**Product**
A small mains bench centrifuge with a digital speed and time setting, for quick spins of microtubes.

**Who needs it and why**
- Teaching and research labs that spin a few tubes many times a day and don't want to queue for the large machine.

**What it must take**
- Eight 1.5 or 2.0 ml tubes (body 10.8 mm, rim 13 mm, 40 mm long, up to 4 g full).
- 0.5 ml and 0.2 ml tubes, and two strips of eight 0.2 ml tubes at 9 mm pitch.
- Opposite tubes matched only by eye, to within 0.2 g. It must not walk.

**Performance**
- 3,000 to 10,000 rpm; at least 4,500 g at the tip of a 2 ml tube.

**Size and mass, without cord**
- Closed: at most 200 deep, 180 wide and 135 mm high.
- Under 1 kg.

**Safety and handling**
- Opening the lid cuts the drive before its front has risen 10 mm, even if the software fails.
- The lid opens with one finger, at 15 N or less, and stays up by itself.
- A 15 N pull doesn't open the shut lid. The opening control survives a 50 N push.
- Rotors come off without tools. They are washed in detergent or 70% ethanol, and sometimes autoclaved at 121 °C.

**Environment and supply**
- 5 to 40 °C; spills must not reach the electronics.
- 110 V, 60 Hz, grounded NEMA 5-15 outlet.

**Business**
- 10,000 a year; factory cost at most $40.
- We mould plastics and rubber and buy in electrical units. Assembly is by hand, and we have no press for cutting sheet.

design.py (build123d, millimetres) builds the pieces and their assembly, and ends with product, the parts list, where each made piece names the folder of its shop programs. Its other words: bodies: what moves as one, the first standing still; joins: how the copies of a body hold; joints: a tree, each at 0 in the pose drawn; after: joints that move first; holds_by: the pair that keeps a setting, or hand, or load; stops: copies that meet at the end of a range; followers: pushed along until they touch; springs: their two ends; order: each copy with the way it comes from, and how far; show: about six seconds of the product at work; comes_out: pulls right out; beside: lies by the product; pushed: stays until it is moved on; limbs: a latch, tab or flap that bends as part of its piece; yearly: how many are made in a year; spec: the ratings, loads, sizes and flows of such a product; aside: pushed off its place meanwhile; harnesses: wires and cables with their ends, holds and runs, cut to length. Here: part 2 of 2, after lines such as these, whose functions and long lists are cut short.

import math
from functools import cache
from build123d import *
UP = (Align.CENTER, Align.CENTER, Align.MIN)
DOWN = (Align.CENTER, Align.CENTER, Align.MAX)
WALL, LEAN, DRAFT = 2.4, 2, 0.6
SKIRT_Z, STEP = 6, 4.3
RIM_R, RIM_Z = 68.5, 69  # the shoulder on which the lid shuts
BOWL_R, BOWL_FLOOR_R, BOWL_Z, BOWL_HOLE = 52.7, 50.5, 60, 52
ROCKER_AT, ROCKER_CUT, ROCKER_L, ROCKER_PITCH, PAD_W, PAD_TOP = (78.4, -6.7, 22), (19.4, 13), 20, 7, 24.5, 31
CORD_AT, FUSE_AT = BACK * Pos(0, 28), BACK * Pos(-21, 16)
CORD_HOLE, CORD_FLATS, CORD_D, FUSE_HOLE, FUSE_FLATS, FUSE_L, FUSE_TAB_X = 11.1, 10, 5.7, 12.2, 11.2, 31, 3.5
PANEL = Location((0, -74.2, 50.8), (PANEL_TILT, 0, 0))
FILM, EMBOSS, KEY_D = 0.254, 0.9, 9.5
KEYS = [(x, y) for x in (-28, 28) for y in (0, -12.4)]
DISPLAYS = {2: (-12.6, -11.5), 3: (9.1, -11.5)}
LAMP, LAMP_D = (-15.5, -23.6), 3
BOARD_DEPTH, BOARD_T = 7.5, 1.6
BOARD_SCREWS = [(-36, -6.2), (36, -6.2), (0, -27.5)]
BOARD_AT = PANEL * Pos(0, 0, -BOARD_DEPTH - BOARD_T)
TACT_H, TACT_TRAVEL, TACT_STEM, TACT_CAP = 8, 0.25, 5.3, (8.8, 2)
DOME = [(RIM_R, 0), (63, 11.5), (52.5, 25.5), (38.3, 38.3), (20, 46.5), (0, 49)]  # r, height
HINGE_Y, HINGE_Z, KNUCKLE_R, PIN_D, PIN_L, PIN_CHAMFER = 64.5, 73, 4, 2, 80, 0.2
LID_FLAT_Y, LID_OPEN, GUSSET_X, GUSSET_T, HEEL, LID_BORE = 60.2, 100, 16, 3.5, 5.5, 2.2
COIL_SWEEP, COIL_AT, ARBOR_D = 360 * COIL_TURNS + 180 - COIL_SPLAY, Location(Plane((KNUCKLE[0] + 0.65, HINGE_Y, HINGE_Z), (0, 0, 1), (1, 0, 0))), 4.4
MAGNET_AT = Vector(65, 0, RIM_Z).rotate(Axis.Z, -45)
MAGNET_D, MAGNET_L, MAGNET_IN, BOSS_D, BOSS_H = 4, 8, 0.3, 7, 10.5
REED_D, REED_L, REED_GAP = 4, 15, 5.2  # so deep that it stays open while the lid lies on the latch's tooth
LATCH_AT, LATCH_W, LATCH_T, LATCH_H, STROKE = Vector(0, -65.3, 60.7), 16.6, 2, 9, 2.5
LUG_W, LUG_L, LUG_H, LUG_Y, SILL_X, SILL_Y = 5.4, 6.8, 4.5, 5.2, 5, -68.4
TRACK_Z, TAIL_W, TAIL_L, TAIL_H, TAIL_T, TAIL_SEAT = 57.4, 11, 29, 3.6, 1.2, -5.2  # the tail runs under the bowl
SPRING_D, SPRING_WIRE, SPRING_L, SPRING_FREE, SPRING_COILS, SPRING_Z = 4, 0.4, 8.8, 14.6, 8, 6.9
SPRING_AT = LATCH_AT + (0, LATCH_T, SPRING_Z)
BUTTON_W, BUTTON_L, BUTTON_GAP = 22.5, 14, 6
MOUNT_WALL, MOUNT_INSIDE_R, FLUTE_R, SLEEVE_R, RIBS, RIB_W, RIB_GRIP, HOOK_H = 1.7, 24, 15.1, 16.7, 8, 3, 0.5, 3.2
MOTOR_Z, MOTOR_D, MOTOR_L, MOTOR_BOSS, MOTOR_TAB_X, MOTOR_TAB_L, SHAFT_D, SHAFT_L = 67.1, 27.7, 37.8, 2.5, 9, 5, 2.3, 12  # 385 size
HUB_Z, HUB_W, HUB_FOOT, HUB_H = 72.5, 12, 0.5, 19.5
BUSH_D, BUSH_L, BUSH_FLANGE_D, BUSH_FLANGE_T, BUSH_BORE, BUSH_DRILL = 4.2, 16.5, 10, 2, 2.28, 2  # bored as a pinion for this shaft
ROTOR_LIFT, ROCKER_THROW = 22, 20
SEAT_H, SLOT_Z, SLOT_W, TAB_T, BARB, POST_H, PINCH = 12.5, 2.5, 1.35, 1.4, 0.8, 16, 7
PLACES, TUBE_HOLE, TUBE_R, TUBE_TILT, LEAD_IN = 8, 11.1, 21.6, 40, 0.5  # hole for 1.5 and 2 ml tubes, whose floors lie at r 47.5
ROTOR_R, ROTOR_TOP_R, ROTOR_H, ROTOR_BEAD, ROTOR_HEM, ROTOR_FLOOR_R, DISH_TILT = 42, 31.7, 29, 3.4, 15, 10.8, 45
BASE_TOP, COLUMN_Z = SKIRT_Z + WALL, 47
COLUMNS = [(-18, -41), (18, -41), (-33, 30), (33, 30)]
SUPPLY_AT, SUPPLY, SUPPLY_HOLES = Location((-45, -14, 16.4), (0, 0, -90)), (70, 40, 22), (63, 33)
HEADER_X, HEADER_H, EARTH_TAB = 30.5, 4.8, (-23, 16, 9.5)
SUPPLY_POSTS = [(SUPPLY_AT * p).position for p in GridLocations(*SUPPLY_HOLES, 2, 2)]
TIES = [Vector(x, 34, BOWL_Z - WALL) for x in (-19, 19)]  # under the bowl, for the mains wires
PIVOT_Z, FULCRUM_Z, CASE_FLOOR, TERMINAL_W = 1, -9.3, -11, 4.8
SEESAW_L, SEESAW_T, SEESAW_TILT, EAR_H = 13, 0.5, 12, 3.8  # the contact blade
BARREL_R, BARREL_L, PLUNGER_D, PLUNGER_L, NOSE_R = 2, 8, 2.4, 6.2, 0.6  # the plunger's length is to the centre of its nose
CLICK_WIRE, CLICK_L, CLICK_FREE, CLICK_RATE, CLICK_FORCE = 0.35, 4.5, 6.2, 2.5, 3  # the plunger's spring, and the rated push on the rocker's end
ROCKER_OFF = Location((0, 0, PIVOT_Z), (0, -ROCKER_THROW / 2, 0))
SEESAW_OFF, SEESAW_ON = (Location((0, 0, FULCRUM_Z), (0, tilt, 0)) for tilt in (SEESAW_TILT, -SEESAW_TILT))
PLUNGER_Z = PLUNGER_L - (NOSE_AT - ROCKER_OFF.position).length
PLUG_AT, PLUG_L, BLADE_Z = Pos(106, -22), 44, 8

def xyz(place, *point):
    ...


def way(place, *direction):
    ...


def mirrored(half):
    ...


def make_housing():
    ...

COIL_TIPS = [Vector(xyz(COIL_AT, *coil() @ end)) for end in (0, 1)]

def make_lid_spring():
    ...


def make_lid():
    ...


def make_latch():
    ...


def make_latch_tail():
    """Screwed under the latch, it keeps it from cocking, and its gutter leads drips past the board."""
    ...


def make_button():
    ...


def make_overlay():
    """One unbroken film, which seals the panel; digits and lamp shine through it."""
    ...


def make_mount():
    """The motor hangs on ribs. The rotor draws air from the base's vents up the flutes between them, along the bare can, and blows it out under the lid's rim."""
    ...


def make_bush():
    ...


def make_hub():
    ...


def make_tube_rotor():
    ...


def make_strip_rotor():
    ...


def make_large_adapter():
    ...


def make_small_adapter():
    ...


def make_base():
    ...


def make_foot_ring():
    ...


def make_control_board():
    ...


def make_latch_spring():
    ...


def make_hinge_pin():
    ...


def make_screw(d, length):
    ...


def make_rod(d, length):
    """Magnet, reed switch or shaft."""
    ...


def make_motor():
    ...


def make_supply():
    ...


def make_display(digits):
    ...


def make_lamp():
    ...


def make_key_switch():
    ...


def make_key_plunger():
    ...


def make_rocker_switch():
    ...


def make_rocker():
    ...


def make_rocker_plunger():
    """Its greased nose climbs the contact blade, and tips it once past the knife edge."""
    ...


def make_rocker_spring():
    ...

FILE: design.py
def make_contact_blade():
    ear = xyz(SEESAW_OFF.inverse() * ROCKER_OFF, BARREL_R + 0.02, 0, -BARREL_L)[0]
    with BuildPart() as blade:
        Box(SEESAW_L, TERMINAL_W, SEESAW_T, align=UP)
        with GridLocations(2 * ear + SEESAW_T, 0, 2, 1):  # by these ears the rocker's barrel breaks a contact that sticks
            Box(SEESAW_T, 2, EAR_H, align=UP)
        with GridLocations(0, TERMINAL_W, 1, 2):  # notches for the prongs
            Box(1.2, 1.8, 2, mode=Mode.SUBTRACT)
    return blade.part


def make_cord_grip():
    with BuildPart() as bush:
        with BuildSketch(Plane.XZ):
            Polygon((CORD_D / 2 - 0.1, 6), (CORD_D / 2 - 0.1, -9), (4.6, -9), (6, -WALL - 0.1), (5.45, -WALL - 0.1), (5.45, 0), (7, 0), (7, 5.2), (6.2, 6), align=None)
        revolve()
        with Locations((0, CORD_FLATS / 2 + 0.9), (0, -CORD_FLATS / 2 - 0.9)):
            Box(14, 2, 9, align=DOWN, mode=Mode.SUBTRACT)
    return bush.part


def make_fuse_holder():
    with BuildPart() as holder:
        with BuildSketch(Plane.XZ):
            Polygon((0, 6), (0, -24), (5, -24), (5.5, -9), (6.6, -WALL - 0.1), (6, -WALL - 0.1), (6, 0), (7.5, 0), (7.5, 2.5), (5.5, 2.5), (5.2, 6), align=None)
        revolve()
        with GridLocations(0, FUSE_FLATS + 1.8, 1, 2):
            Box(14, 2, 12, align=DOWN, mode=Mode.SUBTRACT)
        with Locations((0, 0, 6)):
            Box(8, 1.2, 3, mode=Mode.SUBTRACT)
        with Locations((-FUSE_TAB_X, 0, -FUSE_L), (FUSE_TAB_X, 0, -FUSE_L)):
            Box(0.5, 4.8, 8, align=UP)
    return holder.part


@cache
def make_tie_mount():
    with BuildPart() as mount:
        Box(12.5, 12.5, 1, align=DOWN)
        Box(6.5, 4, 3.4, align=DOWN)
        with Locations((0, 0, -1)):
            Box(3.2, 6, 1.4, align=DOWN, mode=Mode.SUBTRACT)
    return mount.part


def make_plug():
    with BuildPart() as plug:
        with BuildSketch():
            Polygon(*mirrored([(11.5, 0), (12.5, 15), (6, 30)]), align=None)
        extrude(amount=2 * BLADE_Z - 1)
        chamfer(plug.edges().group_by(Axis.Z)[-1], 2)
        with BuildSketch(Plane.YZ):  # the hump over the earth pin
            Polygon((0, 5), (29, 5), (27, 14), (19, 25.5), (0, 25.5), align=None)
        hump = extrude(amount=6.5, both=True, mode=Mode.PRIVATE)
        add(hump.fillet(5.5, [e for e in hump.edges() if abs(e.center().X) > 6 and e.center().Z > 16]))
        with Locations(Location((0, PLUG_L, BLADE_Z), (90, 0, 0))):
            Cylinder(4.2, 16, align=UP)
            for k in range(3):
                with Locations((0, 0, 4.2 * k)):
                    Cylinder(5.2 + 0.4 * k, 2.8, align=UP)
    return plug.part


def make_plug_pins():
    with BuildPart() as pins:
        with BuildSketch(Plane.YZ.offset(6.35), Plane.YZ.offset(-6.35)) as blade:
            with Locations((0, BLADE_Z)):
                Rectangle(17, 6.35, align=(Align.MAX, Align.CENTER))
            chamfer(blade.vertices().group_by(Axis.X)[0], 1.5)
            with Locations((-11.7, BLADE_Z)):
                Circle(1.6, mode=Mode.SUBTRACT)
        extrude(amount=0.76, both=True)
        with Locations(Location((0, 0, BLADE_Z + 11.9), (90, 0, 0))):
            Cylinder(4.75 / 2, 20.6, align=UP)
        fillet(pins.edges().group_by(Axis.Y)[0], 1.9)
    return pins.part


ROCKER_PLACE = Location(Plane(ROCKER_AT, (0, -1, 0), (1, 0, 0))) * Rot(DRAFT, 0, 0)
PLUNGER_AT = ROCKER_PLACE * ROCKER_OFF * Pos(0, 0, PLUNGER_Z)
PARTS_AT = BOARD_AT * Pos(0, 0, BOARD_T)
TRAY = [Pos(-150 + 17 * (k % 4), 90 + 17 * (k // 4)) for k in range(2 * PLACES)]  # where the adapters stand

if __name__ == "__main__":
    assembly = Compound(children=[
        Location() * make_housing(),  # Housing-1
        Pos(0, 0, SKIRT_Z) * make_base(),  # Base-1
        Location() * make_foot_ring(),  # Foot ring-1
        *[Location((x, y, COLUMN_Z - 2), (180, 0, 0)) * make_screw(2.9, 9.5) for x, y in COLUMNS],  # Base screw
        Pos(0, 0, RIM_Z) * make_lid(),  # Lid-1
        Location((PIN_L / 2, HINGE_Y, HINGE_Z), (0, -90, 0)) * make_hinge_pin(),  # Hinge pin-1
        COIL_AT * make_lid_spring(),  # Lid spring-1
        Pos(MAGNET_AT) * Pos(0, 0, MAGNET_IN) * make_rod(MAGNET_D, MAGNET_L),  # Magnet-1
        Pos(MAGNET_AT) * Pos(0, 0, -REED_GAP - REED_L) * make_rod(REED_D, REED_L),  # Reed switch-1
        Pos(LATCH_AT) * make_latch(),  # Latch-1
        Pos(LATCH_AT) * Pos(0, -BUTTON_GAP) * make_button(),  # Release button-1
        Location(SPRING_AT, (-90, 0, 0)) * make_latch_spring(),  # Latch spring-1
        Pos(LATCH_AT) * make_latch_tail(),  # Latch tail-1
        Pos(LATCH_AT) * Location((0, LUG_Y, TAIL_SEAT), (180, 0, 0)) * make_screw(2.2, 9.5),  # Latch screw-1
        PANEL * Pos(0, 0, -FILM) * make_overlay(),  # Overlay-1
        BOARD_AT * make_control_board(),  # Control board-1
        *[BOARD_AT * Location((*p, 0), (180, 0, 0)) * make_screw(2.2, 6.5) for p in BOARD_SCREWS],  # Board screw
        PARTS_AT * Pos(DISPLAYS[2]) * make_display(2),  # Speed display-1
        PARTS_AT * Pos(DISPLAYS[3]) * make_display(3),  # Time display-1
        PARTS_AT * Pos(LAMP) * make_lamp(),  # Minute lamp-1
        *[PARTS_AT * Pos(p) * make_key_switch() for p in KEYS],  # Key switch
        *[PARTS_AT * Pos(*p, TACT_H) * make_key_plunger() for p in KEYS],  # Key plunger
        Pos(0, 0, BOWL_Z) * make_mount(),  # Motor mount-1
        Pos(0, 0, MOTOR_Z) * make_motor(),  # Motor-1
        Pos(0, 0, MOTOR_Z - 2.9) * make_rod(SHAFT_D, SHAFT_L + 2.9),  # Motor shaft-1
        Pos(0, 0, HUB_Z - HUB_FOOT - BUSH_FLANGE_T) * make_bush(),  # Hub bush-1
        Pos(0, 0, HUB_Z) * make_hub(),  # Hub-1
        Pos(0, 0, HUB_Z) * make_tube_rotor(),  # Tube rotor-1
        SUPPLY_AT * make_supply(),  # Power supply-1
        *[Pos(p) * Pos(0, 0, BOARD_T) * make_screw(2.9, 9.5) for p in SUPPLY_POSTS],  # Supply screw
        ROCKER_PLACE * make_rocker_switch(),  # Power switch-1
        ROCKER_PLACE * make_rocker(),  # Rocker-1
        PLUNGER_AT * make_rocker_plunger(),  # Rocker plunger-1
        PLUNGER_AT * make_rocker_spring(),  # Rocker spring-1
        ROCKER_PLACE * SEESAW_OFF * make_contact_blade(),  # Contact blade-1
        CORD_AT * make_cord_grip(),  # Cord grip-1
        FUSE_AT * make_fuse_holder(),  # Fuse holder-1
        *[Pos(p) * make_tie_mount() for p in TIES],  # Tie mount
        PLUG_AT * make_plug(),  # Mains plug-1
        PLUG_AT * make_plug_pins(),  # Plug pins-1
        Pos(-125, 55) * make_strip_rotor(),  # Strip rotor-1
        *[p * make_large_adapter() for p in TRAY[:PLACES]],  # Large adapter
        *[p * make_small_adapter() for p in TRAY[PLACES:]],  # Small adapter
    ])


def copies(name, count):
    return [f"{name}-{k + 1}" for k in range(count)]


def put(names, direction, travel):
    return {"put": [names] if isinstance(names, str) else names, "from": direction, "travel": travel}


def made(folder, material, finish, **more):
    return {"folder": folder, "material": material, "finish": finish, **more}


def bought(name, material, finish, grams):
    return {"bought": name, "material": material, "finish": finish, "grams": grams}


WHITE, BLACK = "#f0f0ec plastic", "black plastic"
MOTOR, TACT = "small brushed DC motor 385, 12 V, 13000 rpm", "tact switch, 6 mm square, 8 high with its round cap, 1.6 N"
ROCKER = f"snap-in mains rocker switch, 21 x 15, 250 V 6 A, {CLICK_FORCE} N; its spring: wire {CLICK_WIRE}, free length {CLICK_FREE}, {CLICK_RATE} N/mm"
PLUG = "moulded NEMA 5-15P plug on a cord of 3 x 0.75 mm2, 7 A"
ABOVE, BELOW, OUT, BEHIND, REAR = [0, 0, 1], [0, 0, -1], way(BOARD_AT, 0, 0, 1), way(BOARD_AT, 0, 0, -1), way(CORD_AT, 0, 0, 1)
PANEL_PARTS = ["Speed display-1", "Time display-1", "Minute lamp-1", *copies("Key switch", 4)]
ADAPTERS = copies("Large adapter", PLACES) + copies("Small adapter", PLACES)
TAB_ROOT, TAB_GAP, TAB_FOOT = HUB_W / 2 - TAB_T / 2, HUB_W / 2 - TAB_T - SLOT_W / 2, SLOT_Z + 0.2
OPENED = {"lid": LID_OPEN}
FRONT, LEFT, RIGHT = [0, -1, 0], [-1, 0, 0], [1, 0, 0]
FUSE_TABS = [{"on": "Fuse holder-1", "by": "spade 4.8", "at": xyz(FUSE_AT, x, 0, -FUSE_L), "out": way(FUSE_AT, 0, 0, -1)} for x in (FUSE_TAB_X, -FUSE_TAB_X)]
ROCKER_TABS = [{"on": "Power switch-1", "by": "spade 4.8", "at": xyz(ROCKER_PLACE, x, 0, -ROCKER_L), "out": LEFT} for x in (0, ROCKER_PITCH)]


def header(x, pins):
    return {"on": "Power supply-1", "by": f"JST VH {pins}", "at": xyz(SUPPLY_AT, x, 0, HEADER_H), "out": ABOVE, "row": RIGHT}


LEAD_Z = MOTOR_Z - MOTOR_L - HOOK_H - 1.6
CORD_COIL = [Vector(200, 190, 3.2 + 0.75 * k) + Vector(-62, 0).rotate(Axis.Z, -45 * k) for k in range(23)]  # the cord lies coiled behind its plug
CORD_WAY = Spline((PLUG_AT * Pos(0, PLUG_L, BLADE_Z)).position, (118, 100, 4), *CORD_COIL, (120, 132, 36), (35, 130, 47), CORD_AT.position, tangents=[(0, 1, 0), (0, -1, 0)])
HARNESSES = [
    {"name": "Mains", "after": "Mains plug-1",
     "ends": {"plug": {"on": "Mains plug-1", "by": "mould", "at": xyz(PLUG_AT, 0, PLUG_L, BLADE_Z), "out": way(PLUG_AT, 0, 1, 0)},
              "strip": {"by": "strip", "at": xyz(CORD_AT, 0, 0, -16), "along": REAR}, "fuse": {**FUSE_TABS[0], "fitted_in_place": True}, "switch": {**ROCKER_TABS[1], "fitted_in_place": True},
              "supply": {**header(-HEADER_X, 3), "fitted_in_place": True}, "earth": {"on": "Power supply-1", "by": "spade 4.8", "at": xyz(SUPPLY_AT, *EARTH_TAB), "out": ABOVE}},
     "holds": {"grip": {"by": "Cord grip-1", "at": xyz(CORD_AT, 0, 0, -1.5), "along": REAR},
               "left": {"tie": "Tie mount-1", "at": list(TIES[0] - (0, 0, 6.2)), "along": LEFT}, "right": {"tie": "Tie mount-2", "at": list(TIES[1] - (0, 0, 4.9)), "along": LEFT}},
     "runs": [{"via": ["plug", 1500, *[xyz(Pos(CORD_WAY @ (k / 100))) for k in range(1, 100)], "grip"], "dressed": True}, ["grip", 14.5, "strip"],
              ["strip", 62, [4, 42, 34], [13, 34, 34], [17.5, 23, 28], "fuse"], ["strip", 40, [-1, 41, 37], [-7, 34, 47], "left"],
              ["switch", 85, [38, -11, 25], [34, 2, 38], [29, 18, 50], [27, 29, 52], "right", 39, "left"],
              ["left", 80, [-34, 38, 52], [-48, 28, 51], [-52, 10, 49], [-47, 9, 42], "supply"], ["left", 100, [-34, 39, 52], [-46, 24, 53], [-44, 2, 52], [-34, -4, 51], "earth"]],
     "cables": [{"kind": "3x0.75 mains cord", "d": CORD_D, "from": "plug", "to": "strip", "cores": [["L", "1", "1", "black", 0.5], ["N", "2", "2", "white", 0.5], ["PE", "3", "3", "green"]]}],
     "wires": [["L", "strip.1", "fuse.1", "0.75 mm2 black", 0.5], ["N", "strip.2", "supply.3", "0.75 mm2 white", 0.5], ["PE", "strip.3", "earth.1", "0.75 mm2 green"],
               ["L switched", "switch.1", "supply.1", "AWG20 black 600 V", 0.5]]},
    {"name": "Fuse link", "after": "Mains plug-1", "ends": {"fuse": FUSE_TABS[1], "switch": ROCKER_TABS[0]},
     "runs": [["fuse", 48, [26, 14, 19], [31, 0, 18], "switch"]], "wires": [["L fused", "fuse.1", "switch.1", "AWG20 black 600 V", 0.5]]},
    {"name": "12 V lead", "after": "Mains plug-1", "ends": {"board": {"board": "Control board-1", "ref": "J1"}, "supply": header(HEADER_X, 2)},
     "runs": [["board", 85, [-13, -62, 13], [-25, -57, 19], [-31, -53, 37], [-41, -45, 43], "supply"]],
     "wires": [["+12V", "board.1", "supply.1", "AWG22 red", 1.3], ["GND", "board.2", "supply.2", "AWG22 black", 1.3]]},
    {"name": "Motor lead", "after": "@drive",
     "ends": {"board": {"board": "Control board-1", "ref": "J2"},
              "motor": {"on": "Motor-1", "by": "solder", "at": [0, -1.4, LEAD_Z + 0.5], "out": FRONT, "row": RIGHT, "pitch": 2 * MOTOR_TAB_X}},
     "holds": {"dab": {"by": "glue", "on": "Motor mount-1", "at": [0, -FLUTE_R - 0.7, LEAD_Z], "along": FRONT}},  # so that the solder joints do not flex
     "runs": [["board", 72, [7, -64, 15], [3, -48, 15], [0, -32, 22], "dab", 14, "motor"]],
     "wires": [["DRIVE", "board.1", "motor.1", "AWG22 red", 1.2], ["MOTOR", "board.2", "motor.2", "AWG22 blue", 1.2]]},
    {"name": "Lid switch lead", "after": "Board screw-3",
     "ends": {"board": {"board": "Control board-1", "ref": "J3"}, "reed": {"on": "Reed switch-1", "by": "lead", "at": list(MAGNET_AT - (0, 0, REED_GAP + REED_L)), "out": BELOW, "row": RIGHT}},
     "runs": [["board", 48, [32, -56, 29], [43, -47, 33], "reed"]],
     "wires": [["COIL", "board.1", "reed.1", "AWG26 white", 0.02], ["GND", "board.2", "reed.2", "AWG26 white", 0.02]]},
]


def act(name, joint, start, end, grip, at, by, curve, hold="Housing-1"):
    return {"act": name, "joint": joint, "from": start, "to": end, "grip": grip, "at": list(at), "hold": hold, "by": by, "curve": curve, "source": "worked"}


LID_GRIP = (0, -DOME[2][0], RIM_Z + DOME[2][1])
LID_AJAR = 2.2  # its tab is just clear of the latch's tooth
ACTS = [
    act("switch on", "power", 0, ROCKER_THROW, "Rocker-1", xyz(ROCKER_PLACE, 6, 0, 5.2), [["Rocker plunger-1", "Contact blade-1"], "Rocker spring-1"], [[0, CLICK_FORCE], [9, 2.3], [12, -0.9], [ROCKER_THROW, -1.6]]),
    act("key press", "key 1", 0, TACT_TRAVEL, "Key plunger-1", xyz(PARTS_AT, *KEYS[0], TACT_H), ["the bought switch's dome", "the film over it"], [[0, 1.4], [0.15, 4], [0.22, 3.8], [TACT_TRAVEL, 5]]),  # the finger presses through the overlay
    act("push the release button", "latch", 0, STROKE, "Release button-1", LATCH_AT + (0, -BUTTON_GAP - 7, 2), ["Latch spring-1"], [[0, 3.5], [STROKE, 5]]),
    {**act("let the lid rise", "lid", LID_AJAR, LID_OPEN, "Lid-1", LID_GRIP, ["Lid spring-1"], [[LID_AJAR, -0.14], [45, -0.14], [75, -0.2], [LID_OPEN, -0.25]]),
     "after": {"latch": STROKE}},  # it has sprung ajar while the button was pushed
    act("pinch a tab of the hub", "left tab", 0, PINCH, "Hub-1", (0.15 - HUB_W / 2, 0, HUB_Z + HUB_H - 2), ["left tab"], [[0, 1.5], [PINCH, 9]], hold="Tube rotor-1"),
    act("lift", "rotor lift", 0, ROTOR_LIFT, "Tube rotor-1", (ROTOR_R, 0, HUB_Z + ROTOR_HEM + 1), ["its weight"], [[0, 0.37], [ROTOR_LIFT, 0.37]]),
    {"act": "tube from hole", "mate": "tube 1.5", "hold": "Tube rotor-1", "by": ["its weight"], "curve": [[0, 0.1], [38, 0.03]], "source": "worked"},
    act("shut the lid until it clicks", "lid", LID_OPEN, 0, "Lid-1", LID_GRIP, [["Lid-1", "Latch-1"], "Latch spring-1", "Lid spring-1"], [[LID_OPEN, 0.27], [45, 0.22], [LID_AJAR, 0.24], [1.8, 5], [1.2, 6], [1, 1.2], [0.2, 1.2], [0, 0.24]]),
]

product = {
    "name": "Digital mini centrifuge",
    "yearly": 10000,
    "pieces": {
        "Housing": made("housing", "ABS V0", WHITE),
        "Base": made("base", "ABS V0", WHITE),
        "Foot ring": made("foot_ring", "rubber NBR", "black rubber"),
        "Lid": made("lid", "PC", "clear #5b84dc"),
        "Hinge pin": made("hinge_pin", "stainless steel 304", "stainless steel"),
        "Lid spring": made("lid_spring", "stainless spring steel 301", "stainless steel", flexible=True),
        "Latch": made("latch", "acetal (POM)", WHITE),
        "Latch tail": made("latch_tail", "acetal (POM)", WHITE),
        "Release button": made("button", "ABS", BLACK),
        "Latch spring": made("latch_spring", "stainless steel 304", "stainless steel"),
        "Overlay": made("overlay", "PET", "clear #0880d0", flexible=True),
        "Control board": made("control_board", "FR4", "green circuit board"),
        "Motor mount": made("mount", "rubber NBR", "black rubber"),
        "Hub bush": made("bush", "brass C360", "nickel"),
        "Hub": made("hub", "acetal (POM)", WHITE),
        "Tube rotor": made("tube_rotor", "PA6-GF30", BLACK),
        "Strip rotor": made("strip_rotor", "PA6-GF30", BLACK),
        "Large adapter": made("large_adapter", "PP", WHITE),
        "Small adapter": made("small_adapter", "PP", WHITE),
        "Base screw": {"bought": "TAPPING 2.9x9.5"},
        "Supply screw": {"bought": "TAPPING 2.9x9.5"},
        "Board screw": {"bought": "TAPPING 2.2x6.5"},
        "Latch screw": {"bought": "TAPPING 2.2x9.5"},
        "Magnet": {"bought": "MAGNET 4x8"},
        "Reed switch": bought("reed switch in a 4 x 15 sleeve, with leads, 35 to 40 ampere-turns, 0.5 A", "pbt", BLACK, 0.6),
        "Speed display": bought("LED display, 2 digits 0.36 inch, green, common cathode", "epoxy", "#0c4a30 plastic", 1.6),
        "Time display": bought("LED display, 3 digits 0.36 inch, green, common cathode", "epoxy", "#0c4a30 plastic", 2.4),
        "Minute lamp": bought("LED lamp 3 mm, red, on a spacer", "epoxy", "#8a6a66 plastic", 0.2),
        "Key switch": bought(TACT, "pa6", BLACK, 0.25),
        "Key plunger": bought(TACT, "pom", WHITE, 0.2),
        "Motor": bought(MOTOR, "steel", "zinc steel", 75),

        "Motor shaft": bought(MOTOR, "steel", "steel", 0.5),
        "Power supply": bought("open frame power supply 100-240 V to 12 V, 2 A, 24 W", "circuit board", "green circuit board", 55),
        "Power switch": bought(ROCKER, "pa66", BLACK, 2.4),
        "Rocker": bought(ROCKER, "pa66", BLACK, 0.9),
        "Rocker plunger": bought(ROCKER, "pa66", WHITE, 0.03),
        "Rocker spring": bought(ROCKER, "spring steel", "steel", 0.04),
        "Contact blade": bought(ROCKER, "brass", "silver", 0.3),
        "Cord grip": bought("snap-in strain relief for a 5.7 mm cord", "pa6", BLACK, 1.2),
        "Fuse holder": bought("snap-in panel fuse holder 5 x 20 with screw cap and 1 A slow fuse, 250 V", "pa66", BLACK, 6),
        "Tie mount": bought("self-adhesive cable tie mount 12.5 x 12.5", "pa66", WHITE, 0.3),
        "Mains plug": bought(PLUG, "pvc", BLACK, 20),
        "Plug pins": bought(PLUG, "brass", "nickel", 7),
    },
    "bodies": {
        "frame": [],  # the motor floats in its rubber mount, and the overlay's keys bend with their plungers
        "lid": ["Lid-1", "Magnet-1"],
        "latch": ["Latch-1", "Release button-1", "Latch tail-1", "Latch screw-1"],
        "spindle": ["Motor shaft-1", "Hub bush-1", "Hub-1"],
        "rotor": ["Tube rotor-1"],
        "rocker": ["Rocker-1", "Rocker spring-1"],
        "plunger": ["Rocker plunger-1"],
        "contact": ["Contact blade-1"],
        **{f"key {k}": [f"Key plunger-{k}"] for k in range(1, 5)},
    },
    "joins": [
        ["Foot ring-1", "Base-1", "glue"], ["Overlay-1", "Housing-1", "glue"],
        ["Magnet-1", "Lid-1", "glue"], *[[part, "Housing-1", "glue"] for part in ("Reed switch-1", *copies("Tie mount", 2))],
        ["Hinge pin-1", "Housing-1", "press"], ["Release button-1", "Latch-1", "snap"],
        *[[part, "Control board-1", "solder"] for part in PANEL_PARTS],
        ["Motor-1", "Motor mount-1", "snap"], ["Hub bush-1", "Motor shaft-1", "press"], ["Hub-1", "Hub bush-1", "overmould"],
        *[[part, "Housing-1", "snap"] for part in ("Motor mount-1", "Power switch-1", "Cord grip-1", "Fuse holder-1")],
    ],
    "joints": [
        {"name": "latch", "type": "slide", "on": "frame", "moves": "latch", "at": list(LATCH_AT), "axis": [0, 1, 0], "range": [0, STROKE]},
        {"name": "lid", "type": "hinge", "on": "frame", "moves": "lid", "at": [0, HINGE_Y, HINGE_Z], "axis": [-1, 0, 0], "range": [0, LID_OPEN], "holds_by": ["Latch-1", "Lid-1"]},
        {"name": "spin", "type": "hinge", "on": "frame", "moves": "spindle", "at": [0, 0, MOTOR_Z], "axis": ABOVE},
        {"name": "rotor lift", "type": "slide", "on": "spindle", "moves": "rotor", "at": [0, 0, HUB_Z], "axis": ABOVE, "range": [0, ROTOR_LIFT], "comes_out": True,
         "after": {**OPENED, "left tab": PINCH, "right tab": PINCH}, "holds_by": "hand"},  # seated, both tabs hold it; off its seat it falls back onto their barbs
        {"name": "power", "type": "hinge", "on": "frame", "moves": "rocker", "at": xyz(ROCKER_PLACE, 0, 0, PIVOT_Z), "axis": way(ROCKER_PLACE, 0, 1, 0), "range": [0, ROCKER_THROW], "holds_by": ["Rocker plunger-1", "Contact blade-1"]},
        {"name": "plunger", "type": "slide", "on": "rocker", "moves": "plunger", "at": xyz(PLUNGER_AT), "axis": way(PLUNGER_AT, 0, 0, 1), "range": [0, 0.8]},
        {"name": "contact", "type": "hinge", "on": "frame", "moves": "contact", "at": xyz(ROCKER_PLACE, 0, 0, FULCRUM_Z), "axis": way(ROCKER_PLACE, 0, -1, 0), "range": [0, 2 * SEESAW_TILT]},
        *[{"name": f"key {k}", "type": "slide", "on": "frame", "moves": f"key {k}", "at": xyz(PARTS_AT, *p, TACT_H), "axis": BEHIND, "range": [0, TACT_TRAVEL]} for k, p in enumerate(KEYS, 1)],
    ],
    # the tabs bend along their length, and a rotor that is pressed on bends them by itself
    "limbs": [{"name": "left tab", "of": "Hub-1", "box": [[-HUB_W, -HUB_W, TAB_FOOT], [-TAB_GAP, HUB_W, 2 * HUB_H]], "at": [-TAB_ROOT, 0, HUB_Z + TAB_FOOT], "axis": [0, 1, 0], "range": [0, PINCH], "after": OPENED},
              {"name": "right tab", "of": "Hub-1", "box": [[TAB_GAP, -HUB_W, TAB_FOOT], [HUB_W, HUB_W, 2 * HUB_H]], "at": [TAB_ROOT, 0, HUB_Z + TAB_FOOT], "axis": [0, -1, 0], "range": [0, PINCH], "after": OPENED}],
    "stops": [{"joint": "rotor lift", "at": 0, "between": ["Tube rotor-1", "Hub-1"]}]
    + [{"joint": tab, "at": PINCH, "between": [tab, "Hub-1"]} for tab in ("left tab", "right tab")]
    + [{"joint": "lid", "at": at, "between": ["Lid-1", "Housing-1"]} for at in (0, LID_OPEN)] + [{"joint": "latch", "at": at, "between": ["Latch tail-1", "Housing-1"]} for at in (0, STROKE)],
    "followers": [{"joint": "latch", "between": ["Latch-1", "Lid-1"], "toward": -1},  # the shutting lid drives it back by the tooth's ramp; only the button frees the tooth's square underside
                  {"joint": "contact", "between": ["Contact blade-1", "Rocker-1"], "pushed": True},
                  {"joint": "plunger", "between": ["Rocker plunger-1", "Contact blade-1"], "toward": -1}],
    "springs": [{"copy": "Latch spring-1", "from": ["latch", list(SPRING_AT)], "to": ["frame", list(SPRING_AT + (0, SPRING_L, 0))]},
                {"copy": "Lid spring-1", "from": ["lid", list(COIL_TIPS[0])], "to": ["frame", list(COIL_TIPS[1])]},
                {"copy": "Rocker spring-1", "from": ["plunger", xyz(PLUNGER_AT)], "to": ["rocker", xyz(PLUNGER_AT, 0, 0, CLICK_L)]}],
    "harnesses": HARNESSES,
    "spec": {"size": [175, 155, 118], "volts": 110, "watts": 45, "rpm": 10000, "rcf": 5300, "range_c": [5, 40],  # watts at most; it draws about 17 at full speed
             "mates": [["Tube rotor-1", "tube 1.5 hole"], ["Large adapter-1", "tube 0.5 hole"], ["Small adapter-1", "tube 0.2 hole"], ["Strip rotor-1", "pitch 9"]],
             "wetted": ["Tube rotor-1", "Strip rotor-1", "Large adapter-1", "Small adapter-1"], "meets": ["water", "ethanol"],  # by spills and cleaning only
             "acts": ACTS,
             "loads": [{"joint": "lid", "newtons": 15}, {"joint": "latch", "newtons": 50}]},
    "beside": ["Strip rotor-1", *ADAPTERS],
    "order": [
        {"put": ["Housing-1"]},
        put("Latch spring-1", FRONT, 20),
        put("Latch-1", FRONT, 20),
        put("Latch tail-1", BELOW, 60), put("Latch screw-1", BELOW, 60), put("Release button-1", FRONT, 15),
        put(["Reed switch-1", *copies("Tie mount", 2)], BELOW, 65),
        {"group": "panel", "steps": [{"put": ["Control board-1"]}, put(PANEL_PARTS + copies("Key plunger", 4), OUT, 15)]},
        put("@panel", BEHIND, 85), put(copies("Board screw", 3), BEHIND, 70),
        {"put": ["Overlay-1"], "path": [[v * 1.5 for v in OUT], way(BOARD_AT, 0, -20, 5)]},
        {"group": "hub", "steps": [{"put": ["Hub bush-1"]}, put("Hub-1", ABOVE, 20)]},  # moulded round the bush
        {"group": "spindle", "steps": [{"put": ["Motor-1", "Motor shaft-1"]}, put("@hub", ABOVE, 15)]},  # pressed home by the hub's post, with the shaft's far end on an anvil
        {"group": "drive", "steps": [{"put": ["Motor mount-1"]}, put("@spindle", BELOW, 70)]},
        put("@drive", ABOVE, 55),
        put(["Power switch-1", "Rocker-1", "Rocker plunger-1", "Rocker spring-1", "Contact blade-1"], way(ROCKER_PLACE, 0, 0, 1), 25), put(["Cord grip-1", "Fuse holder-1"], REAR, 35),  # the grip is shut round the cord first
        put(["Mains plug-1", "Plug pins-1"], ABOVE, 30),
        {"group": "bottom", "steps": [{"put": ["Base-1"]}, put("Foot ring-1", BELOW, 10), put("Power supply-1", ABOVE, 40), put(copies("Supply screw", 4), ABOVE, 30)]},
        put("@bottom", BELOW, 60), put(copies("Base screw", 4), BELOW, 60),
        put("Tube rotor-1", ABOVE, 25),
        {"group": "dome", "steps": [{"put": ["Lid-1"]}, put("Magnet-1", BELOW, 15), {"put": ["Lid spring-1"], "path": [[-9.4, 0, 0], [0, 20, 0]]}]},
        {**put("@dome", ABOVE, 40), "aside": {name: [0, STROKE, 0] for name in ("Latch-1", "Release button-1", "Latch tail-1", "Latch screw-1")}},
        put("Hinge pin-1", RIGHT, 85),
        put(["Strip rotor-1", *ADAPTERS], ABOVE, 30),
    ],
    "show": [{"move": {"power": ROCKER_THROW}, "seconds": 0.3}, {"light": True, "seconds": 0.3},
             {"move": {"key 1": TACT_TRAVEL}, "seconds": 0.1}, {"move": {"key 1": 0}, "seconds": 0.1}, {"move": {"spin": 2880}, "seconds": 2.2}, {"move": {"latch": STROKE}, "seconds": 0.3},
             {"move": {"lid": LID_OPEN}, "seconds": 1}, {"move": {"latch": 0}, "seconds": 0.1}, {"move": {"left tab": PINCH, "right tab": PINCH}, "seconds": 0.3}, {"move": {"rotor lift": ROTOR_LIFT}, "seconds": 0.6},
             {"move": {"rotor lift": 0}, "seconds": 0.5}, {"move": {"left tab": 0, "right tab": 0}, "seconds": 0.2}, {"move": {"lid": LID_AJAR}, "seconds": 0.6}, {"move": {"lid": 0}, "seconds": 0.4}],
}
